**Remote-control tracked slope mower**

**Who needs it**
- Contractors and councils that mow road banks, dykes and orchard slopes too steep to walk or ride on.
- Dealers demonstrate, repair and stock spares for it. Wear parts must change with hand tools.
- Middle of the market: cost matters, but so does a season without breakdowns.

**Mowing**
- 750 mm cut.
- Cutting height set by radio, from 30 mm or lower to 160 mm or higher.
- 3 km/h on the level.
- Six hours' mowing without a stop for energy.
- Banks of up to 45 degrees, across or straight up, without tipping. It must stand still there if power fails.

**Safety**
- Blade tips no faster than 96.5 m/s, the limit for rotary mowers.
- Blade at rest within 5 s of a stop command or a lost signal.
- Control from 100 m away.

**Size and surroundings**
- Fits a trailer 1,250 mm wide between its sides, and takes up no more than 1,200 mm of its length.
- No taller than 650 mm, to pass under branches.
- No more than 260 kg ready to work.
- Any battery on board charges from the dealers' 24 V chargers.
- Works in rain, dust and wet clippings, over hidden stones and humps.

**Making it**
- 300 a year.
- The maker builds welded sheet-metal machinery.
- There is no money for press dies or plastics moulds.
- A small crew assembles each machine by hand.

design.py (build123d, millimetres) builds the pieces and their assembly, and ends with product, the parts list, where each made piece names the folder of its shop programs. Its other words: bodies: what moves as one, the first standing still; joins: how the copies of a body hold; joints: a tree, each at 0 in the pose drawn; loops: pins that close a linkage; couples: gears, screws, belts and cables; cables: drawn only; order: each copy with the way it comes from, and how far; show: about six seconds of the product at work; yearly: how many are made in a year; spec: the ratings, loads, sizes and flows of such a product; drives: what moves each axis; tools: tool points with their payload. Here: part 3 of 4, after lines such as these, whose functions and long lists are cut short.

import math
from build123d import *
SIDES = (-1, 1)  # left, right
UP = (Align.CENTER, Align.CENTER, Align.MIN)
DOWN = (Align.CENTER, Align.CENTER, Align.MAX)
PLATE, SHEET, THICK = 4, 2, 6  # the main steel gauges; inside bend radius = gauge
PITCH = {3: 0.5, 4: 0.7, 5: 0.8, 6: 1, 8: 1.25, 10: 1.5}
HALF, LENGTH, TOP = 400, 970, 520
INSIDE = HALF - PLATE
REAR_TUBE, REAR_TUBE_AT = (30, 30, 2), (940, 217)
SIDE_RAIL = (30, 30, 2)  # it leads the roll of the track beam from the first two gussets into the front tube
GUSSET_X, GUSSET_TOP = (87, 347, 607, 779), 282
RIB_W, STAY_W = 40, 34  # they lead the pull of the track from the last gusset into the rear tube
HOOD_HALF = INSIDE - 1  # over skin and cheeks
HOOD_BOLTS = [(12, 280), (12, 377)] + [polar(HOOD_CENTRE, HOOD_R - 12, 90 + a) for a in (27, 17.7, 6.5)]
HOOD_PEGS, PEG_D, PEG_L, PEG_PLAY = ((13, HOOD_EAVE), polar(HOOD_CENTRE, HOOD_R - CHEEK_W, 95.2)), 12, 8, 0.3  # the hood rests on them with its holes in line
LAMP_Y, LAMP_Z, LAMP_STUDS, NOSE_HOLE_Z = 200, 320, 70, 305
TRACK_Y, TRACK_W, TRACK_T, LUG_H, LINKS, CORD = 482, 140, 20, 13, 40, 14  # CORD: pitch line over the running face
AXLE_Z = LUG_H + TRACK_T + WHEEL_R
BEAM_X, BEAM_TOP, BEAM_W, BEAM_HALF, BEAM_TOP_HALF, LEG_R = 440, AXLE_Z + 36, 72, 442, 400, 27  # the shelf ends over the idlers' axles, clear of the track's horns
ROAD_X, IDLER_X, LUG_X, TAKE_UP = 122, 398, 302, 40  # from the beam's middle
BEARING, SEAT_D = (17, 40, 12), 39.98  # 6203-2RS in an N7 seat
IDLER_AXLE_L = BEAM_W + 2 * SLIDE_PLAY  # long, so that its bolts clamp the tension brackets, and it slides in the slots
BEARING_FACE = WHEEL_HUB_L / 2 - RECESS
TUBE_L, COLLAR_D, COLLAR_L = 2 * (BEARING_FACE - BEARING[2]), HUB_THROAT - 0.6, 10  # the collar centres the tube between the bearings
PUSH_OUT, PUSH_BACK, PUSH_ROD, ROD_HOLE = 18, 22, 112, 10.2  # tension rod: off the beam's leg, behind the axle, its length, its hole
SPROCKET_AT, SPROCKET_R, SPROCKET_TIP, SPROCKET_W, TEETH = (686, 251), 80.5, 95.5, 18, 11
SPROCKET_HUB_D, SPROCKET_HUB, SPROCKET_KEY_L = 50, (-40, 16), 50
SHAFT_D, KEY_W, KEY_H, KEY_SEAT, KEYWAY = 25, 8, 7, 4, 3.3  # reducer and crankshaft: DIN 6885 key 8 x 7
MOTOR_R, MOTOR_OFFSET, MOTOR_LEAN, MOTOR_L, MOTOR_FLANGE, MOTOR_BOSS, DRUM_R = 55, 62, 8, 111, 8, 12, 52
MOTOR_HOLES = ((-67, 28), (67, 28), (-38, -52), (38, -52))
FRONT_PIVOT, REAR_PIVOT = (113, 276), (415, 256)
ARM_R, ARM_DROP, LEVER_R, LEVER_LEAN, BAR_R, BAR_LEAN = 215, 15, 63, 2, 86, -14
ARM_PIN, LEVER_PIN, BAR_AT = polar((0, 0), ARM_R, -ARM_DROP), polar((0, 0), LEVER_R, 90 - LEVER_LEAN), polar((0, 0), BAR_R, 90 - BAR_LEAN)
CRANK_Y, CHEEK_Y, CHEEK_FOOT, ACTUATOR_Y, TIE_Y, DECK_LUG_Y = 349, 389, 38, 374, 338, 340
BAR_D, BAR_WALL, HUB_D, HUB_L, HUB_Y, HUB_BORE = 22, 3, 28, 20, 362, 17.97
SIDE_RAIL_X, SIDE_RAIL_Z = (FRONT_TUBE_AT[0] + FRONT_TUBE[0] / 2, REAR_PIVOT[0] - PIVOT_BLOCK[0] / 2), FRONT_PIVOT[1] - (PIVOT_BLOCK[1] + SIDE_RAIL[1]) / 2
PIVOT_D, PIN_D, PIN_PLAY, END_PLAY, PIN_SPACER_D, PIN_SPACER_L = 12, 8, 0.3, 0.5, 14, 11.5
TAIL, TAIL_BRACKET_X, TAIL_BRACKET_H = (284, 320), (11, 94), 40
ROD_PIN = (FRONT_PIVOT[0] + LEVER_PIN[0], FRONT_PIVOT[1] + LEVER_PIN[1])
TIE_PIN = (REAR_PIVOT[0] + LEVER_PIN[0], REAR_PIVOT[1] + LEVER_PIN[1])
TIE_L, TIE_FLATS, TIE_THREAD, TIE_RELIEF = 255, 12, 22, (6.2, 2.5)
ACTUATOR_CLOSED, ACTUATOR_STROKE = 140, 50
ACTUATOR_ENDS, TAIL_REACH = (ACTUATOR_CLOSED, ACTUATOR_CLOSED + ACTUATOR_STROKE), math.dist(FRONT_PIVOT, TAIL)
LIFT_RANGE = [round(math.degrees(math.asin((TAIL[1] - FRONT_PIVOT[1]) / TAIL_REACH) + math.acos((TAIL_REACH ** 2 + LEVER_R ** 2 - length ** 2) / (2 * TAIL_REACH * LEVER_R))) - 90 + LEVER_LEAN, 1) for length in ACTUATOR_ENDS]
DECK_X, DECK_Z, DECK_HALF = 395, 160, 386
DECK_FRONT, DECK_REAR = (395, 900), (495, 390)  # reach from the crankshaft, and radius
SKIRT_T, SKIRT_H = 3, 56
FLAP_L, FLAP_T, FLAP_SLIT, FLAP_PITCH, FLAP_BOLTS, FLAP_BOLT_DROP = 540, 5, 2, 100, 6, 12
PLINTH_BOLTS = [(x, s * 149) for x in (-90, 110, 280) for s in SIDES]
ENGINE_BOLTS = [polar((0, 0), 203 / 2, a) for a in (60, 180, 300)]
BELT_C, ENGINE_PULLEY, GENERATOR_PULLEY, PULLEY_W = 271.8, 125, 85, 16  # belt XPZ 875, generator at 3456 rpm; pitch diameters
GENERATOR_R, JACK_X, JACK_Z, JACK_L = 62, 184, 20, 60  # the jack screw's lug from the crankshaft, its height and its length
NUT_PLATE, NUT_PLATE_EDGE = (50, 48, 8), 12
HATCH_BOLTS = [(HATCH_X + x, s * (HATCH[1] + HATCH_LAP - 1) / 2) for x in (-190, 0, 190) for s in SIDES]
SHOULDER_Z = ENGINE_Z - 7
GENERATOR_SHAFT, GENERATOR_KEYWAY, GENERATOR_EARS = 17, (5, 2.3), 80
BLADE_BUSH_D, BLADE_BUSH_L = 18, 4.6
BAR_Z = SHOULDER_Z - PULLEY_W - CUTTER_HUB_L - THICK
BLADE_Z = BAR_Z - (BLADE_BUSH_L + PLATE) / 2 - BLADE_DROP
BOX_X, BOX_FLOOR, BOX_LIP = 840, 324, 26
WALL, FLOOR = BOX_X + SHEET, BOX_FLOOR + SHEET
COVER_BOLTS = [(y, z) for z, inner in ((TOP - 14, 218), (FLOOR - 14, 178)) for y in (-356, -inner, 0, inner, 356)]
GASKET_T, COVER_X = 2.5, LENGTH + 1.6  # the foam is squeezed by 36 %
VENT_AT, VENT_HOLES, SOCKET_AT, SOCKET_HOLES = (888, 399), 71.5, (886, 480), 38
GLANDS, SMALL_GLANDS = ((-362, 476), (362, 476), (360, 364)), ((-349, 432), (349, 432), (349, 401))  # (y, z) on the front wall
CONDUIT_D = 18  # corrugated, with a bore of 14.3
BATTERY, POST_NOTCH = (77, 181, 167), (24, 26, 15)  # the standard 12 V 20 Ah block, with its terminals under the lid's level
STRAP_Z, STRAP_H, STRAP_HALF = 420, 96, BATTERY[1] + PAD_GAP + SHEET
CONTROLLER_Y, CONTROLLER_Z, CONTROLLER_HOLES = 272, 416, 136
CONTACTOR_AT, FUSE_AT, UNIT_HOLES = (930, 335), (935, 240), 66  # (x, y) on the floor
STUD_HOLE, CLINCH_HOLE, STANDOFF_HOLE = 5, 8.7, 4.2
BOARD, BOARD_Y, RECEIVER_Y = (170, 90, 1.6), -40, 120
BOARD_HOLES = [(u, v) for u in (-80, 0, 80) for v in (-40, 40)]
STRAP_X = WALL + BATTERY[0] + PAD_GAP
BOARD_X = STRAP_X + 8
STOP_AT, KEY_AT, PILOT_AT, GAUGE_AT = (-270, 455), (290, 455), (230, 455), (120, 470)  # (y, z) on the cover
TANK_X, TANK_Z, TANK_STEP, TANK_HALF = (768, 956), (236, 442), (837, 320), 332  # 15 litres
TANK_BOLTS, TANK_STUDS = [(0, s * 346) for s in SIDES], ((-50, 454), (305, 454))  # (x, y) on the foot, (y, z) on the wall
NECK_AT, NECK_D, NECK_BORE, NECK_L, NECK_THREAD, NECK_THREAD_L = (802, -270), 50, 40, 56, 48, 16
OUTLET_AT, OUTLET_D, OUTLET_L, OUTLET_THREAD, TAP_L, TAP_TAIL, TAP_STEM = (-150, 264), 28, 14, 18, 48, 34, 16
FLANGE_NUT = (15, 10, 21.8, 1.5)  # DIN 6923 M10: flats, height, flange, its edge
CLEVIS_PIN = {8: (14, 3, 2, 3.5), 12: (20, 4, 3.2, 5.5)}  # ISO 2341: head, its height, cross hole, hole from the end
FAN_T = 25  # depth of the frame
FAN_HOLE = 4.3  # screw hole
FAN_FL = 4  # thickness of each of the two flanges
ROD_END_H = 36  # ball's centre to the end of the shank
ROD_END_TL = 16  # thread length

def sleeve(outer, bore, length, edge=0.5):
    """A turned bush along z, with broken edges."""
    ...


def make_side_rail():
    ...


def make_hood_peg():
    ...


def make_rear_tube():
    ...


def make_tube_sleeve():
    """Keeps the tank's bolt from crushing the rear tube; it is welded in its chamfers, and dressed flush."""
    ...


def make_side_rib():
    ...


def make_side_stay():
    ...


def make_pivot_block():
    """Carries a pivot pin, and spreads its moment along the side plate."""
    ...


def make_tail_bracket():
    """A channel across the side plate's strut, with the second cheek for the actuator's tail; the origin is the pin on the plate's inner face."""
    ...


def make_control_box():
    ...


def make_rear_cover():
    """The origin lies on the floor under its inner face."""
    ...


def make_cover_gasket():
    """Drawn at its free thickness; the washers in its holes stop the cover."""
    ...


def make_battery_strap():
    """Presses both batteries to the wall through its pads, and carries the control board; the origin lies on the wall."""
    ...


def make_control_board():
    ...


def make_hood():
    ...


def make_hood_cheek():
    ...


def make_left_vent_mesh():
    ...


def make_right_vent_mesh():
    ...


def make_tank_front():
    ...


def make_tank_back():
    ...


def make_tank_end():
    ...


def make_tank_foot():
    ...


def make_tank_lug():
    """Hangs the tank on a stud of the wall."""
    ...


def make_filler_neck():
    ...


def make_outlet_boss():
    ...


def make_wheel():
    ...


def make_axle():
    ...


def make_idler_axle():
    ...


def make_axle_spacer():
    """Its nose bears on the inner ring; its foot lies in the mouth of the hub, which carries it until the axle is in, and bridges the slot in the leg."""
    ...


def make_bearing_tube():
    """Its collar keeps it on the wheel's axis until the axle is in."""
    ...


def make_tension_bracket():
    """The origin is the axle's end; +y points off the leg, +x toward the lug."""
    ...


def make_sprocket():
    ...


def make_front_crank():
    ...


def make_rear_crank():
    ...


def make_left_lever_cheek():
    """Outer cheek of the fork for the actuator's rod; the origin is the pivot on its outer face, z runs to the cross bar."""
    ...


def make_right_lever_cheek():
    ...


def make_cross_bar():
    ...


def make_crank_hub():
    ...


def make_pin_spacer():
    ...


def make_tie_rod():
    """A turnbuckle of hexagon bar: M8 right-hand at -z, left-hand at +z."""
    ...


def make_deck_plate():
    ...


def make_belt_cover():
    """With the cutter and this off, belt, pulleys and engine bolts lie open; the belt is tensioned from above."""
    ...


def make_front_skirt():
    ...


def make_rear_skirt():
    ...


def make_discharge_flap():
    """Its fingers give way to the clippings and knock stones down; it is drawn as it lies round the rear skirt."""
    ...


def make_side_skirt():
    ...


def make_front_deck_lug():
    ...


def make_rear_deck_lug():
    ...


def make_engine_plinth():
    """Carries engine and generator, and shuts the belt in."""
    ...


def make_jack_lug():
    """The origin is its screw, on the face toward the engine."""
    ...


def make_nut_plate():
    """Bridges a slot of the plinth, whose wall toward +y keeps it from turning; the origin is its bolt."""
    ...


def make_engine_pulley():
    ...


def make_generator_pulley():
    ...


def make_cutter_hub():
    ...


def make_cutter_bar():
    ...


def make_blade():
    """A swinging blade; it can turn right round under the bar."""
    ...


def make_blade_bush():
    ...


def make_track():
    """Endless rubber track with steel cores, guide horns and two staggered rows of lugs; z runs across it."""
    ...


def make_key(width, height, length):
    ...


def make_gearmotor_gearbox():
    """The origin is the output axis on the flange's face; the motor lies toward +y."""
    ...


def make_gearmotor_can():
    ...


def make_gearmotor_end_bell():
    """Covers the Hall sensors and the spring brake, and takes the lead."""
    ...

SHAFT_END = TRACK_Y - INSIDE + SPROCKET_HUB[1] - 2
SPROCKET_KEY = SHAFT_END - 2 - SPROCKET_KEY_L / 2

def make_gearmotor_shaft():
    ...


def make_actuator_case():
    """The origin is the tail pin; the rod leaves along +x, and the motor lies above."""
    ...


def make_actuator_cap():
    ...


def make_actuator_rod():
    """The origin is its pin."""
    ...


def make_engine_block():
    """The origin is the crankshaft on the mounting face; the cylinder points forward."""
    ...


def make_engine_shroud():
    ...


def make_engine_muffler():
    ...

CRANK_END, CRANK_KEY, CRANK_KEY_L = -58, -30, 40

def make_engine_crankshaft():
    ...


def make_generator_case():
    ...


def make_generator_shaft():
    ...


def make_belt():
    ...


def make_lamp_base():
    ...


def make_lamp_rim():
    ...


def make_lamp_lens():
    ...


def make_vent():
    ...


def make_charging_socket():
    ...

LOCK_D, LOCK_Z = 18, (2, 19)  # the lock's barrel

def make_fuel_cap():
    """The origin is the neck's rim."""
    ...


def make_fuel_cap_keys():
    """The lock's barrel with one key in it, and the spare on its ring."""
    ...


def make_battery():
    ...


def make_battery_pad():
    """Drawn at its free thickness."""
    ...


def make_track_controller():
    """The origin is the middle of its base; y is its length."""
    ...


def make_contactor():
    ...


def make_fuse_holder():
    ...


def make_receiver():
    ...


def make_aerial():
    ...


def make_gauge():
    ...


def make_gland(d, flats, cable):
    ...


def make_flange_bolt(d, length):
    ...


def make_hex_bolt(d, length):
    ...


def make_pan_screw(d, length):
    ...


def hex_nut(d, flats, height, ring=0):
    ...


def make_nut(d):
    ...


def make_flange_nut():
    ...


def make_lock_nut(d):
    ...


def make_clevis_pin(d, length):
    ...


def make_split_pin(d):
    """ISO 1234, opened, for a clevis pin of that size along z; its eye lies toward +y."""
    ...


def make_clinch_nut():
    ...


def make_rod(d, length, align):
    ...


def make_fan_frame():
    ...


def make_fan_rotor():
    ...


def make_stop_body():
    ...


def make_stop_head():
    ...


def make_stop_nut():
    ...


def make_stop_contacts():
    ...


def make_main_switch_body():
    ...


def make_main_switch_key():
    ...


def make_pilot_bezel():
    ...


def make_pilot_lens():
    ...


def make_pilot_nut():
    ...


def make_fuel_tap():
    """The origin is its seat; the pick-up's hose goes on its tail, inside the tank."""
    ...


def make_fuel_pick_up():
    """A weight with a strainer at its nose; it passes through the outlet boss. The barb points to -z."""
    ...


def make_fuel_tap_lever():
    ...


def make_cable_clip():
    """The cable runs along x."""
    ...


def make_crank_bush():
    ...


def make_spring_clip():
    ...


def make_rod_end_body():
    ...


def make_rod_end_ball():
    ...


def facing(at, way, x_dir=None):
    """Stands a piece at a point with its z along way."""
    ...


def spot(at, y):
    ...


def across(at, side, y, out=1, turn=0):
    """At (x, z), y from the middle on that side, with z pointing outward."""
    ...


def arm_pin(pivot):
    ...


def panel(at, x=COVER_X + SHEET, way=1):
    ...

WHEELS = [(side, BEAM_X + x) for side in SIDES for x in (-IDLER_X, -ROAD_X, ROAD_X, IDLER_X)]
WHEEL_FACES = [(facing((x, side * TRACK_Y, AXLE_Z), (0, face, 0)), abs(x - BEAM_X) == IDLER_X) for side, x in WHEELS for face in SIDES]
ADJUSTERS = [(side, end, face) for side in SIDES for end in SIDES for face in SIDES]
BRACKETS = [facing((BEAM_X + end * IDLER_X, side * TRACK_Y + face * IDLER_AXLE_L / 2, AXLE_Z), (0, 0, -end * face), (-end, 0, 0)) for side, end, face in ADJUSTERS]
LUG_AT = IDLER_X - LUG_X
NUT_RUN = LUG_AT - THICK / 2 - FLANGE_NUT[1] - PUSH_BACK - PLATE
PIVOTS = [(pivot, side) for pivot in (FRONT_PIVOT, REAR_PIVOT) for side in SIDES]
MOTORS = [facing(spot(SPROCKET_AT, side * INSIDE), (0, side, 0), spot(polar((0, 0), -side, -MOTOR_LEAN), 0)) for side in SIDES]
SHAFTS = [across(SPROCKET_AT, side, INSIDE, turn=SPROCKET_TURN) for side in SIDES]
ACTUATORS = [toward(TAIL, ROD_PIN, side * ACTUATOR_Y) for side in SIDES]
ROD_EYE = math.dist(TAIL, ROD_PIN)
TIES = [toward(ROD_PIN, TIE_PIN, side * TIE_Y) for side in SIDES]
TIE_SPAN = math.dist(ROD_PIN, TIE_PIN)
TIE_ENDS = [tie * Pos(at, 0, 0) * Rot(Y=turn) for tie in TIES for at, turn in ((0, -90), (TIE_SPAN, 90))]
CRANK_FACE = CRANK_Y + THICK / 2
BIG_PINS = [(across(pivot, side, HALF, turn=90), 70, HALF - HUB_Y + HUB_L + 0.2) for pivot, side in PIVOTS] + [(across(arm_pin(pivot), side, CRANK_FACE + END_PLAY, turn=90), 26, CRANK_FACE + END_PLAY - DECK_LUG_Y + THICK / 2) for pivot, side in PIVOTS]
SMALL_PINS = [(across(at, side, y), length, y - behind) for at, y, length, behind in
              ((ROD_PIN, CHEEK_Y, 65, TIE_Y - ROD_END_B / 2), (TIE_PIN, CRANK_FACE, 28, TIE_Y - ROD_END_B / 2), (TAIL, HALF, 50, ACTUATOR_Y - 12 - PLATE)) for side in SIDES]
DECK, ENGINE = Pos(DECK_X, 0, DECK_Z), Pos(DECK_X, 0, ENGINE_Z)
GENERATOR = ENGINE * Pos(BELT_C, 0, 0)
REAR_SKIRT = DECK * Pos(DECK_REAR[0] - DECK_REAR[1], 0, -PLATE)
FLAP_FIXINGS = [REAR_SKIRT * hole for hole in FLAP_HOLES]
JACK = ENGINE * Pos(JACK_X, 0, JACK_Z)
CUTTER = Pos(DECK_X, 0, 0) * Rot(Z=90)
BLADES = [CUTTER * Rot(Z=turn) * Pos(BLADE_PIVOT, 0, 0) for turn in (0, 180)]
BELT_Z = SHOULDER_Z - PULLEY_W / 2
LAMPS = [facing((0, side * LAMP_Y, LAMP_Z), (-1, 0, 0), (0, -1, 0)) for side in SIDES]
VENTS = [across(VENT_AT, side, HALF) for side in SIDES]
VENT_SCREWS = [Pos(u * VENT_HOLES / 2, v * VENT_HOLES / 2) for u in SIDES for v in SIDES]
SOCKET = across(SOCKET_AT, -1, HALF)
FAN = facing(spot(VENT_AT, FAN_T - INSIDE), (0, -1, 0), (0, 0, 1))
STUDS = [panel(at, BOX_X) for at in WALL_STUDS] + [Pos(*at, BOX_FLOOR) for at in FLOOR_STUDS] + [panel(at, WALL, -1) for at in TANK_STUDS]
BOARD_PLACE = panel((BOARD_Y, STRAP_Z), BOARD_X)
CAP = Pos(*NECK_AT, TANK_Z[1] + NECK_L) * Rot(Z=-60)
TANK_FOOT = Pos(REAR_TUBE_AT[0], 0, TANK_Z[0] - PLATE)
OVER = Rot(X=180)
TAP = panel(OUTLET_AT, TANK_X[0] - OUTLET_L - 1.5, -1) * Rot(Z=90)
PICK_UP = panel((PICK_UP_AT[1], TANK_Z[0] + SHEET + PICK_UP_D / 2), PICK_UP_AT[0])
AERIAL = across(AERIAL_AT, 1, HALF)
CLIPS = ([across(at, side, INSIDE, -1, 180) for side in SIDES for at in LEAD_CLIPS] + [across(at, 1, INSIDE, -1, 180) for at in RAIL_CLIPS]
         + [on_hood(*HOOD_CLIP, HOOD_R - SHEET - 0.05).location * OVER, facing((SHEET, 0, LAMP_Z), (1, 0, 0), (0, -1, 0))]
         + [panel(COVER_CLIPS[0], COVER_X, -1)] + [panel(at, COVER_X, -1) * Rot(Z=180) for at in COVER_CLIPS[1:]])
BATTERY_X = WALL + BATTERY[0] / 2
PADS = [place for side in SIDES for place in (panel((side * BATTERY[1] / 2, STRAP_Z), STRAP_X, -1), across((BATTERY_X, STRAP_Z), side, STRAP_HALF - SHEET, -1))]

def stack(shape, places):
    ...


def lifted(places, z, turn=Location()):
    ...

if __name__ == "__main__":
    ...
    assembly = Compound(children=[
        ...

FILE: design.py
        *stack(make_side_rail(), [Pos(sum(SIDE_RAIL_X) / 2, side * (INSIDE - SIDE_RAIL[0] / 2), SIDE_RAIL_Z) * Rot(Z=90) for side in SIDES]),  # Side rail
        *stack(make_hood_peg(), [across(at, side, INSIDE, -1) for side in SIDES for at in HOOD_PEGS]),  # Hood peg
        Pos(spot(REAR_TUBE_AT, 0)) * make_rear_tube(),  # Rear tube-1
        *stack(make_tube_sleeve(), [TANK_FOOT * Pos(*at, -REAR_TUBE[1]) for at in TANK_BOLTS]),  # Tube sleeve
        *stack(make_side_rib(), [Pos(GUSSET_X[-1], side * INSIDE, 0) * Rot(Z=90 + side * 90) for side in SIDES]),  # Side rib
        *stack(make_side_stay(), [Pos(GUSSET_X[-1] + THICK / 2, side * (INSIDE - STAY_W / 2), REAR_TUBE_AT[1]) for side in SIDES]),  # Side stay
        *stack(make_pivot_block(), [across(pivot, side, INSIDE, -1) for pivot, side in PIVOTS]),  # Pivot block
        *stack(make_tail_bracket(), [facing(spot(TAIL, side * INSIDE), (0, 0, -side)) for side in SIDES]),  # Tail bracket
        Pos(0, 0, 0) * make_control_box(),  # Control box-1
        Pos(COVER_X, 0, 0) * make_rear_cover(),  # Rear cover-1
        Pos(COVER_X, 0, 0) * make_cover_gasket(),  # Cover gasket-1
        *stack(sleeve(12, 6.4, 1.6, 0), [panel(at, LENGTH) for at in COVER_BOLTS]),  # Cover washer
        *stack(make_clinch_nut(), [panel(at, LENGTH - SHEET, -1) for at in COVER_BOLTS]),  # Clinch nut
        *stack(make_flange_bolt(6, 12), [panel(at) for at in COVER_BOLTS]),  # Cover bolt

        Pos(0, 0, 0) * make_hood(),  # Hood-1
        *stack(make_hood_cheek(), [Pos(0, side * (HOOD_HALF - THICK / 2), 0) for side in SIDES]),  # Hood cheek
        Pos(0, 0, 0) * make_left_vent_mesh(),  # Left vent mesh-1
        Pos(0, 0, 0) * make_right_vent_mesh(),  # Right vent mesh-1
        *stack(make_flange_bolt(6, 12), [across(at, side, HALF) for side in SIDES for at in HOOD_BOLTS]),  # Hood bolt
        *stack(make_lamp_base(), LAMPS),  # Lamp base
        *stack(make_lamp_rim(), LAMPS),  # Lamp rim
        *stack(make_lamp_lens(), LAMPS),  # Lamp lens
        *stack(make_lock_nut(5), [lamp * Pos(k * LAMP_STUDS / 2, 0, -SHEET) * OVER for lamp in LAMPS for k in SIDES]),  # Lamp nut

        Pos(0, 0, 0) * make_tank_front(),  # Tank front-1
        Pos(0, 0, 0) * make_tank_back(),  # Tank back-1
        *stack(make_tank_end(), [Pos(0, side * (TANK_HALF - SHEET), 0) for side in SIDES]),  # Tank end
        TANK_FOOT * make_tank_foot(),  # Tank foot-1
        *stack(make_tank_lug(), [panel(at, BOX_X, -1) for at in TANK_STUDS]),  # Tank lug
        Pos(*NECK_AT, TANK_Z[1]) * make_filler_neck(),  # Filler neck-1
        panel(OUTLET_AT, TANK_X[0], -1) * make_outlet_boss(),  # Outlet boss-1
        TAP * make_fuel_tap(),  # Fuel tap-1
        TAP * make_fuel_tap_lever(),  # Fuel tap lever-1
        panel(OUTLET_AT, TANK_X[0] - OUTLET_L, -1) * sleeve(24, 18.2, 1.5, 0),  # Sealing ring-1
        PICK_UP * make_fuel_pick_up(),  # Fuel pick-up-1
        *stack(make_cable_clip(), CLIPS),  # Cable clip
        CAP * make_fuel_cap(),  # Fuel cap-1
        CAP * make_fuel_cap_keys(),  # Fuel cap keys-1
        *stack(make_flange_bolt(8, 45), [TANK_FOOT * Pos(*at, -REAR_TUBE[1]) * OVER for at in TANK_BOLTS]),  # Tank bolt
        *stack(make_lock_nut(8), [TANK_FOOT * Pos(*at, PLATE) for at in TANK_BOLTS]),  # Tank nut

        *stack(make_track(), [facing((0, side * TRACK_Y, 0), (0, -1, 0)) for side in SIDES]),  # Track
        *stack(make_wheel(), [place for place, _ in WHEEL_FACES[::2]]),  # Wheel
        *stack(sleeve(BEARING[1], 25, BEARING[2], 0.3), [place * Pos(0, 0, TUBE_L / 2) for place, _ in WHEEL_FACES]),  # Bearing outer ring
        *stack(sleeve(24.4, BEARING[0], BEARING[2], 0), [place * Pos(0, 0, TUBE_L / 2) for place, _ in WHEEL_FACES]),  # Bearing inner ring
        *stack(make_bearing_tube(), [place * Pos(0, 0, -TUBE_L / 2) for place, _ in WHEEL_FACES[::2]]),  # Bearing tube
        *stack(make_axle_spacer(), [place * Pos(0, 0, BEARING_FACE) for place, _ in WHEEL_FACES]),  # Axle spacer
        *stack(make_axle(), [place for place, idler in WHEEL_FACES[::2] if not idler]),  # Axle
        *stack(make_idler_axle(), [place for place, idler in WHEEL_FACES[::2] if idler]),  # Idler axle
        *stack(make_flange_bolt(10, 20), [place * Pos(0, 0, IDLER_AXLE_L / 2 + PLATE if idler else BEAM_W / 2) for place, idler in WHEEL_FACES]),  # Axle bolt
        *stack(make_tension_bracket(), BRACKETS),  # Tension bracket
        *stack(make_rod(10, PUSH_ROD, DOWN), [place * Pos(PUSH_BACK, PUSH_OUT, 0) * Rot(Y=-90) for place in BRACKETS]),  # Tension rod
        *stack(make_flange_nut(), [place * Pos(LUG_AT - THICK / 2, PUSH_OUT, 0) * Rot(Y=-90) for place in BRACKETS]),  # Tension nut
        *stack(make_flange_nut(), [place * Pos(LUG_AT + THICK / 2, PUSH_OUT, 0) * Rot(Y=90) for place in BRACKETS]),  # Tension lock nut

        *stack(make_gearmotor_gearbox(), MOTORS),  # Gearmotor reducer
        *stack(make_gearmotor_can(), MOTORS),  # Gearmotor can
        *stack(make_gearmotor_end_bell(), MOTORS),  # Gearmotor end bell
        *stack(make_gearmotor_shaft(), SHAFTS),  # Gearmotor shaft
        *stack(make_flange_bolt(8, 16), [motor * Pos(*at, PLATE) for motor in MOTORS for at in MOTOR_HOLES]),  # Motor bolt
        *stack(make_key(KEY_W, KEY_H, SPROCKET_KEY_L), [shaft * Pos(SHAFT_D / 2 - KEY_SEAT, 0, SPROCKET_KEY) for shaft in SHAFTS]),  # Sprocket key
        *stack(make_sprocket(), lifted(SHAFTS, TRACK_Y - INSIDE)),  # Sprocket
        *stack(sleeve(30, 10.5, 2.5, 0), lifted(SHAFTS, SHAFT_END + 2)),  # Sprocket washer
        *stack(make_flange_bolt(10, 25), lifted(SHAFTS, SHAFT_END + 4.5)),  # Sprocket bolt

        *stack(make_front_crank(), [Pos(spot(FRONT_PIVOT, side * CRANK_Y)) for side in SIDES]),  # Front crank
        *stack(make_rear_crank(), [Pos(spot(REAR_PIVOT, side * CRANK_Y)) for side in SIDES]),  # Rear crank
        Pos(spot(FRONT_PIVOT, -CHEEK_Y)) * Rot(Y=BAR_LEAN) * make_left_lever_cheek(),  # Left lever cheek-1
        Pos(spot(FRONT_PIVOT, CHEEK_Y)) * Rot(Y=BAR_LEAN) * make_right_lever_cheek(),  # Right lever cheek-1
        Pos(spot(BAR_AT, 0)) * across(FRONT_PIVOT, -1, CHEEK_Y, -1) * make_cross_bar(),  # Cross bar-1
        *stack(make_crank_hub(), [across(pivot, side, HUB_Y, -1) for pivot, side in PIVOTS]),  # Crank hub
        *stack(make_crank_bush(), [across(pivot, side, HUB_Y) for pivot, side in PIVOTS]),  # Crank bush
        *stack(make_clevis_pin(PIVOT_D, 70), [place for place, _, _ in BIG_PINS[:4]]),  # Pivot pin
        *stack(make_clevis_pin(PIVOT_D, 26), [place for place, _, _ in BIG_PINS[4:]]),  # Deck pin
        *stack(sleeve(24, 13, 2.5, 0), [place * Pos(0, 0, -grip) * OVER for place, _, grip in BIG_PINS]),  # Pivot washer
        *stack(sleeve(24, 13, 2.5, 0), [place * Pos(0, 0, -THICK - 2 * END_PLAY) * OVER for place, _, _ in BIG_PINS[4:]]),  # Arm washer
        *stack(make_spring_clip(), [place * Pos(0, 0, CLEVIS_PIN[PIVOT_D][3] - length) * Rot(Z=90) for place, length, _ in BIG_PINS]),  # Spring clip
        *stack(make_clevis_pin(PIN_D, 65), [place for place, _, _ in SMALL_PINS[:2]]),  # Rod pin
        *stack(make_clevis_pin(PIN_D, 28), [place for place, _, _ in SMALL_PINS[2:4]]),  # Tie pin
        *stack(make_clevis_pin(PIN_D, 50), [place for place, _, _ in SMALL_PINS[4:]]),  # Tail pin
        *stack(sleeve(16, 8.4, 1.6, 0), [place * Pos(0, 0, -grip - 0.1) * OVER for place, _, grip in SMALL_PINS]),  # Pin washer
        *stack(sleeve(16, 8.4, 1.6, 0), [across(at, side, CRANK_Y - THICK / 2 - 0.2, -1) for at in (ROD_PIN, TIE_PIN) for side in SIDES]),  # Ball washer
        *stack(make_split_pin(PIN_D), [place * Pos(0, 0, CLEVIS_PIN[PIN_D][3] - length) for place, length, _ in SMALL_PINS]),  # Split pin
        *stack(make_pin_spacer(), [across(at, side, y + 0.2) for at, y in ((ROD_PIN, CRANK_FACE), (TAIL, ACTUATOR_Y + 10)) for side in SIDES]),  # Pin spacer
        *stack(make_tie_rod(), [tie * Pos(TIE_SPAN / 2, 0, 0) * Rot(Y=90) for tie in TIES]),  # Tie rod
        *stack(make_rod_end_body(), TIE_ENDS[::2]),  # Rod end
        *stack(make_rod_end_ball(), TIE_ENDS[::2]),  # Rod end ball
        *stack(hex_nut(8, 13, 4), lifted(TIE_ENDS[::2], -ROD_END_H, OVER)),  # Jam nut
        *stack(make_rod_end_body(), TIE_ENDS[1::2]),  # Left-hand rod end
        *stack(make_rod_end_ball(), TIE_ENDS[1::2]),  # Left-hand rod end ball
        *stack(hex_nut(8, 13, 4), lifted(TIE_ENDS[1::2], -ROD_END_H, OVER)),  # Left-hand jam nut
        *stack(make_actuator_case(), ACTUATORS),  # Actuator case
        *stack(make_actuator_cap(), ACTUATORS),  # Actuator cap
        *stack(make_actuator_rod(), [place * Pos(ROD_EYE, 0, 0) for place in ACTUATORS]),  # Actuator rod

        DECK * make_deck_plate(),  # Deck plate-1
        DECK * Rot(Z=180) * Pos(DECK_FRONT[0] - DECK_FRONT[1], 0, -PLATE) * make_front_skirt(),  # Front skirt-1
        REAR_SKIRT * make_rear_skirt(),  # Rear skirt-1
        REAR_SKIRT * make_discharge_flap(),  # Discharge flap-1
        *stack(make_flange_bolt(6, 20), lifted(FLAP_FIXINGS, FLAP_T)),  # Flap bolt
        *stack(make_lock_nut(6), lifted(FLAP_FIXINGS, -SKIRT_T - 0.04, OVER)),  # Flap nut
        *stack(make_side_skirt(), [DECK * Pos(0, side * (DECK_HALF - SKIRT_T / 2), -PLATE) for side in SIDES]),  # Side skirt
        *stack(make_front_deck_lug(), [Pos(spot(arm_pin(FRONT_PIVOT), side * DECK_LUG_Y)) for side in SIDES]),  # Front deck lug
        *stack(make_rear_deck_lug(), [Pos(spot(arm_pin(REAR_PIVOT), side * DECK_LUG_Y)) for side in SIDES]),  # Rear deck lug
        DECK * make_engine_plinth(),  # Engine plinth-1
        DECK * Pos(0, 0, -PLATE) * make_belt_cover(),  # Belt cover-1
        *stack(make_clinch_nut(), [DECK * Pos(*at) for at in HATCH_BOLTS]),  # Hatch nut
        *stack(make_flange_bolt(6, 12), [DECK * Pos(*at, -PLATE - SKIRT_T) * OVER for at in HATCH_BOLTS]),  # Hatch bolt
        *stack(make_flange_bolt(8, 20), [DECK * Pos(*at, PLATE) for at in PLINTH_BOLTS]),  # Plinth bolt
        *stack(make_lock_nut(8), [DECK * Pos(*at, -PLATE) * OVER for at in PLINTH_BOLTS]),  # Plinth nut
        ENGINE * make_engine_block(),  # Engine block-1
        ENGINE * make_engine_shroud(),  # Engine shroud-1
        ENGINE * make_engine_muffler(),  # Engine muffler-1
        ENGINE * make_engine_crankshaft(),  # Engine crankshaft-1

        *stack(make_flange_bolt(8, 20), [ENGINE * Pos(*at, -PLATE) * OVER for at in ENGINE_BOLTS]),  # Engine bolt
        GENERATOR * make_generator_case(),  # Generator case-1
        GENERATOR * make_generator_shaft(),  # Generator shaft-1
        *stack(make_flange_bolt(8, 25), [GENERATOR * Pos(0, side * GENERATOR_EARS, 10) for side in SIDES]),  # Generator bolt
        *stack(make_nut_plate(), [GENERATOR * Pos(0, side * GENERATOR_EARS, -PLATE) * Rot(Z=90 - side * 90) for side in SIDES]),  # Nut plate
        JACK * make_jack_lug(),  # Jack lug-1
        GENERATOR * Pos(-GENERATOR_R - JACK_L, 0, JACK_Z) * Rot(Y=-90) * make_hex_bolt(8, JACK_L),  # Jack screw-1
        JACK * Rot(Y=-90) * make_nut(8),  # Jack nut-1
        ENGINE * Pos(SHAFT_D / 2 - KEY_SEAT, 0, CRANK_KEY) * make_key(KEY_W, KEY_H, CRANK_KEY_L),  # Crankshaft key-1
        GENERATOR * Pos(GENERATOR_SHAFT / 2 - 3, 0, -14.5) * make_key(5, 5, 12),  # Generator key-1
        Pos(DECK_X, 0, BELT_Z) * make_engine_pulley(),  # Engine pulley-1
        Pos(DECK_X + BELT_C, 0, BELT_Z) * make_generator_pulley(),  # Generator pulley-1
        Pos(DECK_X + BELT_C, 0, SHOULDER_Z - PULLEY_W) * OVER * sleeve(25, 6.4, 1.5, 0),  # Pulley washer-1
        Pos(DECK_X + BELT_C, 0, SHOULDER_Z - PULLEY_W - 1.5) * OVER * make_flange_bolt(6, 16),  # Pulley bolt-1
        Pos(DECK_X, 0, BELT_Z) * make_belt(),  # Belt-1
        Pos(DECK_X, 0, BAR_Z + THICK) * make_cutter_hub(),  # Cutter hub-1
        CUTTER * Pos(0, 0, BAR_Z) * make_cutter_bar(),  # Cutter bar-1
        CUTTER * Pos(0, 0, BAR_Z) * OVER * make_flange_bolt(10, 40),  # Cutter bolt-1
        *stack(make_blade(), lifted(BLADES, BLADE_Z)),  # Blade
        *stack(make_blade_bush(), lifted(BLADES, BAR_Z - BLADE_BUSH_L)),  # Blade bush
        *stack(sleeve(30, 10.5, 2.5, 0), lifted(BLADES, BAR_Z - BLADE_BUSH_L, OVER)),  # Blade washer
        *stack(make_hex_bolt(10, 25), lifted(BLADES, BAR_Z - BLADE_BUSH_L - 2.5, OVER)),  # Blade bolt
        *stack(make_lock_nut(10), lifted(BLADES, BAR_Z + THICK)),  # Blade nut

        *stack(make_rod(5, 12, UP), STUDS),  # Stud
        *stack(make_lock_nut(5), lifted(STUDS[:-2], 2 * SHEET) + lifted(STUDS[-2:], WALL - TANK_STEP[0])),  # Stud nut
        *stack(make_battery(), [Pos(BATTERY_X, side * BATTERY[1] / 2, FLOOR) for side in SIDES]),  # Battery
        *stack(make_battery_pad(), PADS),  # Battery pad
        Pos(WALL, 0, STRAP_Z) * make_battery_strap(),  # Battery strap-1
        *stack(sleeve(STANDOFF_HOLE, 3, BOARD_X - STRAP_X, 0), [BOARD_PLACE * Pos(*at, STRAP_X - BOARD_X) for at in BOARD_HOLES]),  # Standoff
        BOARD_PLACE * make_control_board(),  # Control board-1
        *stack(make_pan_screw(3, 6), [BOARD_PLACE * Pos(*at, BOARD[2]) for at in BOARD_HOLES]),  # Board screw
        panel((RECEIVER_Y, STRAP_Z), STRAP_X + SHEET) * make_receiver(),  # Receiver-1
        *stack(make_track_controller(), [panel((side * CONTROLLER_Y, CONTROLLER_Z), WALL) for side in SIDES]),  # Track controller
        Pos(*CONTACTOR_AT, FLOOR) * make_contactor(),  # Contactor-1
        Pos(*FUSE_AT, FLOOR) * make_fuse_holder(),  # Main fuse-1
        *stack(make_gland(25, 30, CONDUIT_D), [panel(at, BOX_X, -1) for at in GLANDS]),  # Large gland
        *stack(hex_nut(25, 32, 6), [panel(at, WALL) for at in GLANDS]),  # Large gland nut
        *stack(make_gland(16, 19, 6), [panel(at, BOX_X, -1) for at in SMALL_GLANDS]),  # Small gland
        *stack(hex_nut(16, 22, 5), [panel(at, WALL) for at in SMALL_GLANDS]),  # Small gland nut
        *stack(make_vent(), VENTS),  # Vent
        FAN * make_fan_frame(),  # Fan frame-1
        FAN * make_fan_rotor(),  # Fan rotor-1
        *stack(sleeve(8, FAN_HOLE, FAN_T - 2 * FAN_FL, 0), [VENTS[0] * at * Pos(0, 0, -PLATE - FAN_FL) * OVER for at in VENT_SCREWS]),  # Fan spacer
        *stack(make_pan_screw(4, 40), [VENTS[0] * at * Pos(0, 0, 3) for at in VENT_SCREWS]),  # Fan screw
        *stack(make_pan_screw(4, 16), [VENTS[1] * at * Pos(0, 0, 3) for at in VENT_SCREWS] + [SOCKET * Pos(k * SOCKET_HOLES / 2, 0, 3) for k in SIDES]),  # Side screw
        *stack(make_lock_nut(4), [vent * at * Pos(0, 0, -PLATE - fan) * OVER for vent, fan in zip(VENTS, (FAN_T, 0)) for at in VENT_SCREWS] + [SOCKET * Pos(k * SOCKET_HOLES / 2, 0, -PLATE) * OVER for k in SIDES]),  # Side nut
        SOCKET * make_charging_socket(),  # Charging socket-1
        panel(STOP_AT) * make_stop_body(),  # Stop button body-1
        panel(STOP_AT) * make_stop_head(),  # Stop button head-1
        panel(STOP_AT) * make_stop_nut(),  # Stop button nut-1
        panel(STOP_AT) * make_stop_contacts(),  # Stop button contacts-1
        panel(KEY_AT) * make_main_switch_body(),  # Main switch body-1
        panel(KEY_AT) * make_main_switch_key(),  # Main switch key-1
        panel(KEY_AT, COVER_X, -1) * hex_nut(22, 27, 4),  # Main switch nut-1
        panel(PILOT_AT) * make_pilot_bezel(),  # Fault lamp bezel-1
        panel(PILOT_AT) * make_pilot_lens(),  # Fault lamp lens-1
        panel(PILOT_AT) * make_pilot_nut(),  # Fault lamp nut-1
        panel(GAUGE_AT) * make_gauge(),  # Battery gauge-1
        AERIAL * make_aerial(),  # Aerial-1
        AERIAL * Pos(0, 0, -PLATE) * OVER * hex_nut(6.35, 8, 2),  # Aerial nut-1
    ])


# ---- Product

YELLOW, BLACK, ZINC = "#d9a11a paint", "black paint", "zinc steel"
X, Y, Z = Vector(1, 0, 0), Vector(0, 1, 0), Vector(0, 0, 1)
NAMES = dict(zip(SIDES, ("left", "right")))


def n(name, *numbers):
    return [f"{name}-{k}" for k in numbers]


def every(name, count):
    return n(name, *range(1, count + 1))


def nth(k, *names):
    return [f"{name}-{k}" for name in names]


def pair(name, k):
    return n(name, 2 * k - 1, 2 * k)


def four(name, k):
    return n(name, *range(4 * k - 3, 4 * k + 1))


def thread(male, d, pitch, start, end, at=(0, 0), **more):
    return {"male": male, "d": d, "pitch": pitch, "from": [*at, start], "to": [*at, end], **more}


def made(finish, *names, material="mild steel S235", **more):
    return {name: {"folder": name.lower().replace(" ", "_"), "material": material, "finish": finish, **more} for name in names}


def bought(sold_as, *names, **more):
    return {name: {"bought": sold_as, **more} for name in names}


def unit(sold_as, *parts):
    """Each part: name, material, finish, grams, and its threads if it has any."""
    return {name: {"bought": sold_as, "material": material, "finish": finish, "grams": grams, **({"threads": threads} if threads else {})} for name, material, finish, grams, *threads in parts}


def flange_bolt(d, length, *names):
    return bought(f"hex flange bolt M{d} x {length}, class 8.8, zinc plated, DIN 6921", *names, material="steel, class 8.8", finish=ZINC, threads=[thread(True, d, PITCH[d], -2 * PITCH[d], -length)])


def clevis_pin(d, length, name):
    return bought(f"clevis pin ISO2341 B {d} x {length}, {CLEVIS_PIN[d][2]} mm cross hole, zinc-plated", name, material="free-cutting steel", finish=ZINC)


pieces = {
    **made(YELLOW, "Left side plate", "Right side plate", "Gusset", "Front tube", "Side rail", "Pivot block", material="structural steel S355"),  # they meet at the front corners
    **made(YELLOW, "Track beam", "Inner leg", "Tension lug", "Hood peg", "Rear tube", "Tube sleeve", "Side rib", "Side stay", "Tail bracket", "Control box", "Rear cover",
           "Hood", "Left vent mesh", "Right vent mesh", "Tank front", "Tank back", "Tank end", "Tank foot", "Tank lug"),
    **made(YELLOW, "Hood cheek", threads=[{"male": False, "d": 6, "pitch": 1, "from": spot(at, -THICK / 2), "to": spot(at, THICK / 2)} for at in HOOD_BOLTS]),
    **made(YELLOW, "Filler neck", threads=[thread(True, NECK_THREAD, 2, NECK_L - NECK_THREAD_L, NECK_L)]),
    **made(YELLOW, "Outlet boss", threads=[thread(False, OUTLET_THREAD, 1.5, 0, OUTLET_L)]),
    **made(BLACK, "Tension bracket", "Front crank", "Rear crank", "Left lever cheek", "Right lever cheek", "Cross bar", "Crank hub", "Deck plate", "Front skirt", "Rear skirt", "Side skirt",
           "Front deck lug", "Rear deck lug", "Engine plinth", "Belt cover", "Cutter hub"),
    **made(BLACK, "Jack lug", threads=[{"male": False, "d": 8, "pitch": 1.25, "from": [0, 0, 0], "to": [THICK, 0, 0]}]),
    **made(ZINC, "Nut plate", threads=[thread(False, 8, 1.25, 0, -NUT_PLATE[2])]),
    **made("black rubber", "Discharge flap", material="rubber NR"),
    **made(BLACK, "Cutter bar", material="structural steel S355"),
    **made(BLACK, "Blade", material="wear steel 450 HB"),
    **made(BLACK, "Wheel", material="cast iron"),
    **made(BLACK, "Sprocket", material="ductile iron"),
    **made(ZINC, "Axle", "Idler axle", material="steel C45"),
    **made("blackened steel", "Blade bush", material="steel C45"),
    **made(ZINC, "Axle spacer", "Bearing tube", "Pin spacer", "Engine pulley", "Generator pulley", material="free-cutting steel 11SMnPb30"),
    **made(ZINC, "Battery strap"),
    **made("black rubber", "Cover gasket", material="foam"),
    **made(ZINC, "Tie rod", threads=[thread(True, 8, 1.25, way * TIE_L / 2, way * (TIE_L / 2 - TIE_THREAD), hand=hand) for way, hand in zip(SIDES, ("right", "left"))]),
    **made("green", "Control board", material="FR4"),

    **bought(f"rubber track belt {TRACK_W} x 54 x {LINKS}, steel cores and cords", "Track", material="rubber NR", finish="black rubber", grams=14000),
    **unit("brushless gear motor 24 V 800 W, geared 36:1, 85 N m at 83 rpm, 111 rpm running light on 28 V, with Hall sensors and spring brake",
           ("Gearmotor reducer", "aluminium", "aluminium", 3900, *[thread(False, 8, 1.25, 0, -MOTOR_BOSS, at) for at in MOTOR_HOLES]), ("Gearmotor can", "steel", "#77777a paint", 4700),
           ("Gearmotor end bell", "aluminium", "aluminium", 1100), ("Gearmotor shaft", "steel", "steel", 310, thread(False, 10, 1.5, SHAFT_END, SHAFT_END - 26))),
    **unit(f"electric linear actuator 24 V 3 A, 1500 N, 6 mm/s, stroke {ACTUATOR_STROKE}, self-locking, with end switches",
           ("Actuator case", "aluminium", "aluminium", 820), ("Actuator cap", "pa6", "black plastic", 15), ("Actuator rod", "aluminium", "aluminium", 110)),
    **unit("vertical-shaft petrol engine (four-stroke motor) 224 cc, governed to 2350 rpm and 3.2 kW, 24 V starter with solenoid, automatic choke, 8 N m flywheel brake held off at 24 V, fuel pump, shaft 25 mm",
           ("Engine block", "aluminium", "aluminium", 14900, *[thread(False, 8, 1.25, 0, 20, at) for at in ENGINE_BOLTS]), ("Engine shroud", "PP", "black plastic", 2000),
           ("Engine muffler", "steel", "blackened steel", 1100), ("Engine crankshaft", "steel", "steel", 540, thread(False, 10, 1.5, CRANK_END, CRANK_END + 36))),
    **unit("permanent-magnet generator 28 V 1500 W at 3600 rpm, with rectifier, and regulator with enable input",
           ("Generator case", "aluminium", "black paint", 4850), ("Generator shaft", "steel", "steel", 150, thread(False, 6, 1, -6 - PULLEY_W, 12 - PULLEY_W))),
    **bought("narrow V-belt XPZ 875, 9.7 x 8, raw edge, 4 kW", "Belt", material="rubber", finish="black rubber", grams=60, flexible=True),
    **unit("LED head lamp 24 V 6 W, 120 x 68, IP67", ("Lamp base", "PC", "white plastic", 70, *[thread(True, 5, 0.8, 0, -12, (k * LAMP_STUDS / 2, 0)) for k in SIDES]),
           ("Lamp rim", "PC", "#d8323c plastic", 30), ("Lamp lens", "PC", "#e8ecf2 plastic", 45)),
    **unit("locking fuel cap M48 x 2 with tip-over valve, 0.1 bar relief and vacuum valve, NBR gasket and two keys", ("Fuel cap", "pa6", "black plastic", 110, thread(False, NECK_THREAD, 2, -15, 0)), ("Fuel cap keys", "brass and PP", "black plastic", 40)),
    **unit("fuel tap M18 x 1.5, NBR seals, barbs for 8 mm hose outside and 6 mm inside", ("Fuel tap", "brass", "brass", 110, thread(True, OUTLET_THREAD, 1.5, -1.5, -13)), ("Fuel tap lever", "pa6", "red plastic", 3)),
    **unit("weighted fuel pick-up with strainer, 15 x 40, barb for 6 mm hose", ("Fuel pick-up", "brass", "brass", 50)),
    **unit("self-adhesive cable clip 20 x 20, for 7 mm", ("Cable clip", "pa6", "black plastic", 1.5)),
    **unit("self-adhesive EPDM foam pad 65 x 80 x 6", ("Battery pad", "foam", "black rubber", 4)),
    **unit("sealing ring DIN7603 A 18 x 24 x 1.5, copper", ("Sealing ring", "copper", "copper", 2.6)),
    **unit("sealed lead battery 12 V 20 Ah", ("Battery", "ABS", "black plastic", 6400)),
    **unit("brushless motor controller 24 V 40 A, 100 A peak, with brake output", ("Track controller", "aluminium", "aluminium", 650)),
    **unit("contactor 24 V 150 A with coil diode", ("Contactor", "pa6", "black plastic", 350)),
    **unit("fuse block with five separate ways: 125 A, 70 A, 15 A, 10 A and 5 A", ("Main fuse", "pa6", "red plastic", 70)),
    **unit("radio receiver 2.4 GHz 5 V, 10 channels, fail-safe", ("Receiver", "ABS", "black plastic", 16)),
    **unit("stub aerial 2.4 GHz on an SMA bulkhead lead", ("Aerial", "TPE", "black plastic", 10, thread(True, 6.35, 0.706, 0, -10)), ("Aerial nut", "brass", "brass", 0.5, thread(False, 6.35, 0.706, 0, 2))),
    **unit("snap-in battery gauge 24 V, 48 x 29", ("Battery gauge", "ABS", "black plastic", 22)),
    **unit("charging socket 24 V 10 A with flap", ("Charging socket", "pa6", "black plastic", 25)),
    **unit("fan filter guard 80 mm, aluminium frame and gauze", ("Vent", "aluminium", "aluminium", 30)),
    **unit("axial fan 80 x 80 x 25 with brushless motor, 24 V 2.4 W, 64 m3/h", ("Fan frame", "pbt, glass-filled", "black plastic", 43.5), ("Fan rotor", "pbt, glass-filled", "dark grey plastic", 30)),
    **unit("round spacer 8 x 4.3 x 17, aluminium", ("Fan spacer", "aluminium", "aluminium", 1.6)),
    **unit("nylon conduit gland M25 x 1.5 with locknut, for 18 mm", ("Large gland", "pa6", "black plastic", 20, thread(True, 25, 1.5, 0, -9)), ("Large gland nut", "pa6", "black plastic", 3, thread(False, 25, 1.5, 0, 6))),
    **unit("nylon gland M16 x 1.5 with locknut, for 6 mm cable", ("Small gland", "pa6", "black plastic", 7, thread(True, 16, 1.5, 0, -9)), ("Small gland nut", "pa6", "black plastic", 1.5, thread(False, 16, 1.5, 0, 5))),
    **unit("emergency stop button 22 mm, 40 mm head, twist release, 2 NC", ("Stop button body", "pa6", "black plastic", 14, thread(True, 22, 1.5, -13, -0.5)), ("Stop button head", "pa6", "red plastic", 14),
           ("Stop button nut", "pa6", "grey plastic", 4, thread(False, 22, 1.5, -8, -2)), ("Stop button contacts", "pa6", "grey plastic", 28)),
    **unit("ignition key switch M22, on-off with detents, 24 V 10 A, spade terminals", ("Main switch body", "zinc alloy", "black plastic", 45, thread(True, 22, 1.5, -2, -32)), ("Main switch key", "zinc alloy", "chrome", 24),
           ("Main switch nut", "brass, nickel-plated", "nickel", 8, thread(False, 22, 1.5, 0, 4))),
    **unit("panel indicator lamp 16 mm, LED, 24 V DC, red", ("Fault lamp bezel", "brass, nickel-plated", "nickel", 22, thread(True, 16, 1, 0, -24)), ("Fault lamp lens", "pc", "red plastic", 0.4),
           ("Fault lamp nut", "brass, nickel-plated", "nickel", 2.4, thread(False, 16, 1, -2, -4.5))),
    **unit("female rod end M8, right-hand, bore 8, 10 kN", ("Rod end", "zinc steel", ZINC, 32.7, thread(False, 8, 1.25, -ROD_END_H, ROD_END_TL - ROD_END_H)), ("Rod end ball", "bearing steel", "chrome", 10.3)),
    **unit("female rod end M8, left-hand, bore 8, 10 kN", ("Left-hand rod end", "zinc steel", ZINC, 32.7, thread(False, 8, 1.25, -ROD_END_H, ROD_END_TL - ROD_END_H, hand="left")), ("Left-hand rod end ball", "bearing steel", "chrome", 10.3)),
    **unit("thin nut M8, left-hand, zinc plated, DIN 439", ("Left-hand jam nut", "mild steel", ZINC, 3, thread(False, 8, 1.25, 0, 4, hand="left"))),
    **unit("flanged sintered bush 12 x 18 x 20, flange 24 x 3", ("Crank bush", "sintered bronze SINT-A50, oil-soaked", "bronze, brass-coloured", 22.6)),

    **unit("sealed deep-groove ball bearing 6203-2RS, 17 x 40 x 12", ("Bearing outer ring", "bearing steel", "steel", 47), ("Bearing inner ring", "bearing steel", "steel", 18)),
    **bought(f"ROD M10x{PUSH_ROD}", "Tension rod", finish="blackened steel"),
    **flange_bolt(6, 12, "Cover bolt", "Hood bolt", "Hatch bolt"), **flange_bolt(6, 16, "Pulley bolt"), **flange_bolt(6, 20, "Flap bolt"), **flange_bolt(8, 16, "Motor bolt"), **flange_bolt(8, 20, "Plinth bolt", "Engine bolt"),
    **flange_bolt(8, 25, "Generator bolt"), **flange_bolt(8, 45, "Tank bolt"), **flange_bolt(10, 20, "Axle bolt"), **flange_bolt(10, 25, "Sprocket bolt"), **flange_bolt(10, 40, "Cutter bolt"),
    **clevis_pin(12, 70, "Pivot pin"), **clevis_pin(12, 26, "Deck pin"), **clevis_pin(8, 65, "Rod pin"), **clevis_pin(8, 28, "Tie pin"), **clevis_pin(8, 50, "Tail pin"),
    **bought("R-clip 2.5 mm, for 9 to 13 mm pin, DIN11024, zinc-plated", "Spring clip", material="spring steel", finish=ZINC, flexible=True),
    **bought("opened split pin ISO1234 2 x 16, in 8 mm pin, zinc-plated steel", "Split pin", material="mild steel", finish=ZINC, flexible=True),
    **bought(f"round-ended shaft key 8 x 7 x {SPROCKET_KEY_L}, DIN 6885", "Sprocket key", material="steel C45", finish="steel"),
    **bought(f"round-ended shaft key 8 x 7 x {CRANK_KEY_L}, DIN 6885", "Crankshaft key", material="steel C45", finish="steel"),
    **bought("round-ended shaft key 5 x 5 x 12, DIN 6885", "Generator key", material="steel C45", finish="steel"),
    **bought("large or penny washer ISO7093 M10, 30 x 2.5, zinc steel", "Sprocket washer", "Blade washer", material="mild steel", finish=ZINC),
    **bought("large or penny washer M6, 25 x 1.5, zinc steel", "Pulley washer", material="mild steel", finish=ZINC),
    **bought("ISO7089 M6", "Cover washer"), **bought("ISO7089 M12", "Pivot washer", "Arm washer"), **bought("ISO7089 M8", "Pin washer", "Ball washer"),
    **bought("flange nut M10, smooth, class 8, zinc plated, DIN 6923", "Tension nut", "Tension lock nut", material="steel, class 8", finish=ZINC, threads=[thread(False, 10, 1.5, 0, FLANGE_NUT[1])]),
    **bought("ISO4017 M10x25", "Blade bolt", material="steel, class 10.9"), **bought(f"ISO4017 M8x{JACK_L}", "Jack screw"), **bought("ISO4032 M8", "Jack nut"), **bought("ISO4035 M8", "Jam nut"),
    **bought("ISO7040 M10", "Blade nut"), **bought("ISO7040 M8", "Tank nut", "Plinth nut"), **bought("ISO7040 M6", "Flap nut"),
    **bought("ISO7040 M5", "Lamp nut", "Stud nut"), **bought("ISO10511 M4", "Side nut"),
    **bought("ISO7045 M4x40", "Fan screw"), **bought("ISO7045 M4x16", "Side screw"), **bought("ISO7045 M3x6", "Board screw"),
    **bought("CLINCH M6", "Clinch nut", "Hatch nut"), **bought("STUD M5x12", "Stud"), **bought("STANDOFF M3x8", "Standoff"),
}

bodies, joints, couples, loops, joins = {"frame": []}, [], [], [], []


def joint(name, parent, copies, at, axis, kind="hinge", **more):
    bodies[name] = copies
    joints.append({"name": name, "type": kind, "on": parent, "moves": name, "at": at, "axis": axis, **more})


def join(how, copy, *others):
    joins.extend([copy, other, how] for other in others)


# Tracks: the sprocket pulls the track, and the track turns the four wheels under it
# Past the range given, an idler has 15 more outward to take up a worn track
AXLES = [f"{'Idler axle' if abs(x - BEAM_X) == IDLER_X else 'Axle'}-{k // 2 + 1}" for k, (_, x) in enumerate(WHEELS)]
for k, side in enumerate(SIDES, 1):
    joint(f"{NAMES[side]} sprocket", "frame", nth(k, "Sprocket", "Gearmotor shaft", "Sprocket key", "Sprocket washer", "Sprocket bolt"), spot(SPROCKET_AT, side * TRACK_Y), -Y)
for k, (side, x) in enumerate(WHEELS, 1):
    place = ("front idler", "front road wheel", "rear road wheel", "rear idler")[(k - 1) % 4]
    name, at, carrier = f"{NAMES[side]} {place}", (x, side * TRACK_Y, AXLE_Z), "frame"
    if "idler" in place:
        carrier, inward, j = f"{name} take-up", X * math.copysign(1, BEAM_X - x), k // 2 + 1 if k % 4 == 1 else k // 2
        nuts = {f"tension nut {rod}": rod for rod in (2 * j - 1, 2 * j)}  # backed off, they let the idler slide in
        joint(carrier, "frame", [AXLES[k - 1], f"Bearing tube-{k}"] + [copy for piece in ("Bearing inner ring", "Axle spacer", "Axle bolt") for copy in pair(piece, k)]
              + [copy for piece in ("Tension bracket", "Tension rod", "Tension lock nut") for copy in pair(piece, j)],
              at, inward, "slide", range=[0, TAKE_UP], after=dict.fromkeys(nuts, 360 * TAKE_UP / PITCH[10]), holds_by=nth(2 * j, "Tension nut", "Tension lug"))
        for nut, rod in nuts.items():
            joint(nut, carrier, [f"Tension nut-{rod}"], (BRACKETS[rod - 1] * Pos(LUG_AT, PUSH_OUT, 0)).position, -inward, "screw", pitch=PITCH[10], range=[0, round(360 * NUT_RUN / PITCH[10])])
    joint(name, carrier, [f"Wheel-{k}", *pair("Bearing outer ring", k)], at, -Y)
    couples.append({"follows": name, "drive": f"{NAMES[side]} sprocket", "between": [f"Wheel-{k}", f"Sprocket-{(k + 3) // 4}"], "belt": f"Track-{(k + 3) // 4}"})
    join("press", f"Wheel-{k}", *pair("Bearing outer ring", k))
    join("weld", f"Tension bracket-{k}", f"Tension rod-{k}")

# Lift: both actuators push the front cranks; the deck and the tie rods close two parallelograms
joint("lift", "frame", every("Front crank", 2) + nth(1, "Left lever cheek", "Right lever cheek", "Cross bar") + [copy for piece in ("Crank hub", "Crank bush", "Rod pin", "Pin spacer", "Ball washer", "Pin washer", "Split pin") for copy in every(piece, 2)]
      + every("Rod end ball", 2), spot(FRONT_PIVOT, 0), -Y, range=LIFT_RANGE)
joint("deck", "lift", nth(1, "Deck plate", "Front skirt", "Rear skirt", "Discharge flap", "Engine plinth", "Jack lug", "Jack screw", "Jack nut", "Belt cover", "Engine block", "Engine shroud", "Engine muffler", "Generator case", "Belt") + every("Side skirt", 2) + every("Front deck lug", 2) + every("Rear deck lug", 2)
      + every("Flap bolt", FLAP_BOLTS) + every("Flap nut", FLAP_BOLTS) + every("Hatch nut", 6) + every("Hatch bolt", 6) + every("Plinth bolt", 6) + every("Plinth nut", 6) + every("Engine bolt", 3) + every("Generator bolt", 2) + every("Nut plate", 2)
      + every("Deck pin", 4) + every("Arm washer", 4) + n("Pivot washer", 5, 6, 7, 8) + n("Spring clip", 5, 6, 7, 8),
      spot(arm_pin(FRONT_PIVOT), 0), Y)
for k, side in enumerate(SIDES, 1):
    rear, tie, case, rod = (f"{NAMES[side]} {part}" for part in ("rear crank", "tie rod", "actuator swivel", "actuator"))
    joint(rear, "frame", nth(k, "Rear crank", "Tie pin", "Left-hand rod end ball") + nth(k + 2, "Crank hub", "Crank bush", "Ball washer", "Pin washer", "Split pin"), spot(REAR_PIVOT, side * CRANK_Y), -Y)
    joint(tie, "lift", nth(k, "Tie rod", "Rod end", "Jam nut", "Left-hand rod end", "Left-hand jam nut"), spot(ROD_PIN, side * TIE_Y), Y)
    joint(case, "frame", nth(k, "Actuator case", "Actuator cap"), spot(TAIL, side * ACTUATOR_Y), Y)
    joint(rod, case, [f"Actuator rod-{k}"], spot(ROD_PIN, side * ACTUATOR_Y), (Vector(spot(ROD_PIN, 0)) - Vector(spot(TAIL, 0))).normalized(), "slide",
          range=[round(length - ROD_EYE, 1) for length in ACTUATOR_ENDS])
    loops += [{"between": between, "at": spot(at, side * y), "axis": Y} for between, at, y in (([rod, "lift"], ROD_PIN, ACTUATOR_Y), ([tie, rear], TIE_PIN, TIE_Y), (["deck", rear], arm_pin(REAR_PIVOT), CRANK_Y))]

# Cutter, generator and the small units that move; the blades are held out by their own speed
joint("cutter", "deck", nth(1, "Engine crankshaft", "Crankshaft key", "Engine pulley", "Cutter hub", "Cutter bar", "Cutter bolt") + [copy for k in (1, 2) for copy in nth(k, "Blade bush", "Blade washer", "Blade bolt", "Blade nut")], (DECK_X, 0, BAR_Z), -Z)
for k, place in enumerate(BLADES, 1):
    joint(f"blade {k}", "cutter", [f"Blade-{k}"], place.position + Z * BLADE_Z, Z, holds_by="load")
joint("generator", "deck", nth(1, "Generator shaft", "Generator key", "Generator pulley", "Pulley washer", "Pulley bolt"), (DECK_X + BELT_C, 0, BELT_Z), -Z)
couples.append({"follows": "generator", "drive": "cutter", "between": ["Generator pulley-1", "Engine pulley-1"], "belt": "Belt-1"})
joint("fuel tap", "frame", ["Fuel tap lever-1"], (TAP * Pos(0, 0, TAP_STEM)).position, Y, range=[0, 90], holds_by=nth(1, "Fuel tap lever", "Fuel tap"))
joint("cap lock", "frame", ["Fuel cap keys-1"], (CAP * Pos(0, 0, LOCK_Z[1])).position, Z, range=[0, 90], holds_by=nth(1, "Fuel cap keys", "Fuel cap"))
joint("fan", "frame", ["Fan rotor-1"], FAN.position, Y)
joint("stop button", "frame", ["Stop button head-1"], panel(STOP_AT).position, -X, "slide", range=[0, 5], holds_by=["Stop button head-1", "Stop button body-1"])
joint("main switch", "frame", ["Main switch key-1"], panel(KEY_AT).position, X, range=[-90, 0], holds_by=["Main switch key-1", "Main switch body-1"])

# MAG welds, but for the mesh, which is spot welded, and the hood's pegs, which are stud welded; the beams' legs are welded on dummy axles, and the tank is leak tested
# Every bolt in a tapped hole goes in with threadlocker, which is not listed as a join
for k, plate in enumerate(("Left side plate-1", "Right side plate-1"), 1):
    join("weld", plate, *nth(k, "Track beam", "Tail bracket", "Side rail", "Side rib", "Side stay"), *n("Pivot block", k, k + 2), *pair("Hood peg", k), *four("Gusset", k), *nth(1, "Front tube", "Rear tube", "Control box"))
    join("weld", f"Side rail-{k}", "Front tube-1", *n("Pivot block", k, k + 2))
    join("weld", "Front tube-1", f"Pivot block-{k}")
    join("weld", f"Track beam-{k}", f"Inner leg-{k}", *four("Gusset", k))
    join("weld", "Rear tube-1", *nth(k, "Side stay", "Tube sleeve"))
    join("weld", f"Side stay-{k}", f"Side rib-{k}")
    join("weld", f"Front crank-{k}", f"Crank hub-{k}", "Cross bar-1", f"{NAMES[SIDES[k - 1]].title()} lever cheek-1")
    join("weld", f"Rear crank-{k}", f"Crank hub-{k + 2}")
    join("weld", f"Tank end-{k}", "Tank front-1", "Tank back-1")
    join("weld", f"Side skirt-{k}", "Front skirt-1", "Rear skirt-1")
for k, (side, end, face) in enumerate(ADJUSTERS, 1):
    join("weld", f"Tension lug-{k}", f"{'Track beam' if face == side else 'Inner leg'}-{(k + 3) // 4}")
join("weld", "Cross bar-1", "Left lever cheek-1", "Right lever cheek-1")
join("weld", "Hood-1", *every("Hood cheek", 2), "Left vent mesh-1", "Right vent mesh-1")
join("weld", "Tank front-1", *nth(1, "Tank back", "Tank foot", "Filler neck", "Outlet boss"))
join("weld", "Deck plate-1", "Front skirt-1", "Rear skirt-1", *every("Side skirt", 2), *every("Front deck lug", 2), *every("Rear deck lug", 2))
join("weld", "Engine plinth-1", "Jack lug-1")
join("weld", "Cutter bar-1", "Cutter hub-1")
for k in range(1, 5):
    join("press", f"Crank hub-{k}", f"Crank bush-{k}")
join("press", "Control box-1", *every("Clinch nut", 10), *every("Stud", 14))
join("press", "Deck plate-1", *every("Hatch nut", 6))
join("glue", "Left side plate-1", *every("Cable clip", 3))
join("glue", "Right side plate-1", *n("Cable clip", 4, 5, 6, 7, 8))
join("glue", "Hood-1", *n("Cable clip", 9, 10))
join("glue", "Battery strap-1", *every("Battery pad", 4))
join("glue", "Rear cover-1", "Cover gasket-1", *n("Cable clip", 11, 12, 13))
join("rests", "Fuel pick-up-1", "Tank front-1")
join("weld", "Tank back-1", *every("Tank lug", 2))
join("glue", "Fault lamp lens-1", "Fault lamp bezel-1")
for k in (1, 2):
    join("glue", f"Lamp base-{k}", *nth(k, "Lamp rim", "Lamp lens"))  # sealed by their maker
join("press", "Battery strap-1", *every("Standoff", 6))
join("glue", "Receiver-1", "Battery strap-1")  # foam tape
join("snap", "Battery gauge-1", "Rear cover-1")


def put(copies, way=None, travel=60, **more):
    return {"put": [copies] if isinstance(copies, str) else copies, **({"from": way, "travel": travel} if way is not None else {}), **more}


def group(name, *steps):
    return {"group": name, "steps": list(steps)}


def pinned(pin, washer, keeper, side, travel):
    return [put(pin, Y * side, travel), put(washer, Y * -side, 12), put(keeper, in_place="opened")]


order = []
# The chassis is welded in a jig and coated; then it gets its cable clips and glands
for k, side in enumerate(SIDES, 1):
    lugs = [(f"Tension lug-{j}", face) for j, (s, _, face) in enumerate(ADJUSTERS, 1) if s == side]
    order += [group(f"{NAMES[side]} side", put(f"{NAMES[side].title()} side plate-1"), put(n("Pivot block", k, k + 2) + pair("Hood peg", k) + nth(k, "Tail bracket", "Side rib"), Y * -side), put(nth(k, "Side rail", "Side stay"), Y * -side),
                    group(f"{NAMES[side]} beam", put(f"Track beam-{k}"), put(f"Inner leg-{k}", -Z), *[put([lug for lug, f in lugs if f == face], Y * face, 35) for face in SIDES]),
                    put(f"@{NAMES[side]} beam", Y * side), put(four("Gusset", k), Y * side))]
order += [group("box", put("Control box-1"), put(every("Clinch nut", 10), path=[(-8, 0, 0), (0, 0, -30), (60, 0, 0)]), put(every("Stud", 8), -X, 20), put(n("Stud", 9, 10, 11, 12), -Z, 45), put(n("Stud", 13, 14), X, 150)),
          group("rear tube", put("Rear tube-1"), put(every("Tube sleeve", 2), Z, 35)),
          put("@left side"), put("Front tube-1", Y, 80), put("@rear tube", X, 80), put("@box", X, 150), put("@right side", Y, 100),
          *[put(n("Cable clip", 3 * k - 2, 3 * k - 1, 3 * k), path=[(0, -side * 60, 0), (0, 0, 200)]) for k, side in enumerate(SIDES, 1)],
          put(n("Cable clip", 7, 8), path=[(0, -5, 0), (0, 0, -25), (0, -60, 0), (0, 0, 100)]),
          *[put(n("Large gland", *numbers) + n("Small gland", *numbers), path=[(-25, 0, 0), (0, -side * 60, 0), (0, 0, 200)]) for side, numbers in zip(SIDES, ((1,), (2, 3)))],
          put(every("Large gland nut", 3) + every("Small gland nut", 3), X, 140)]
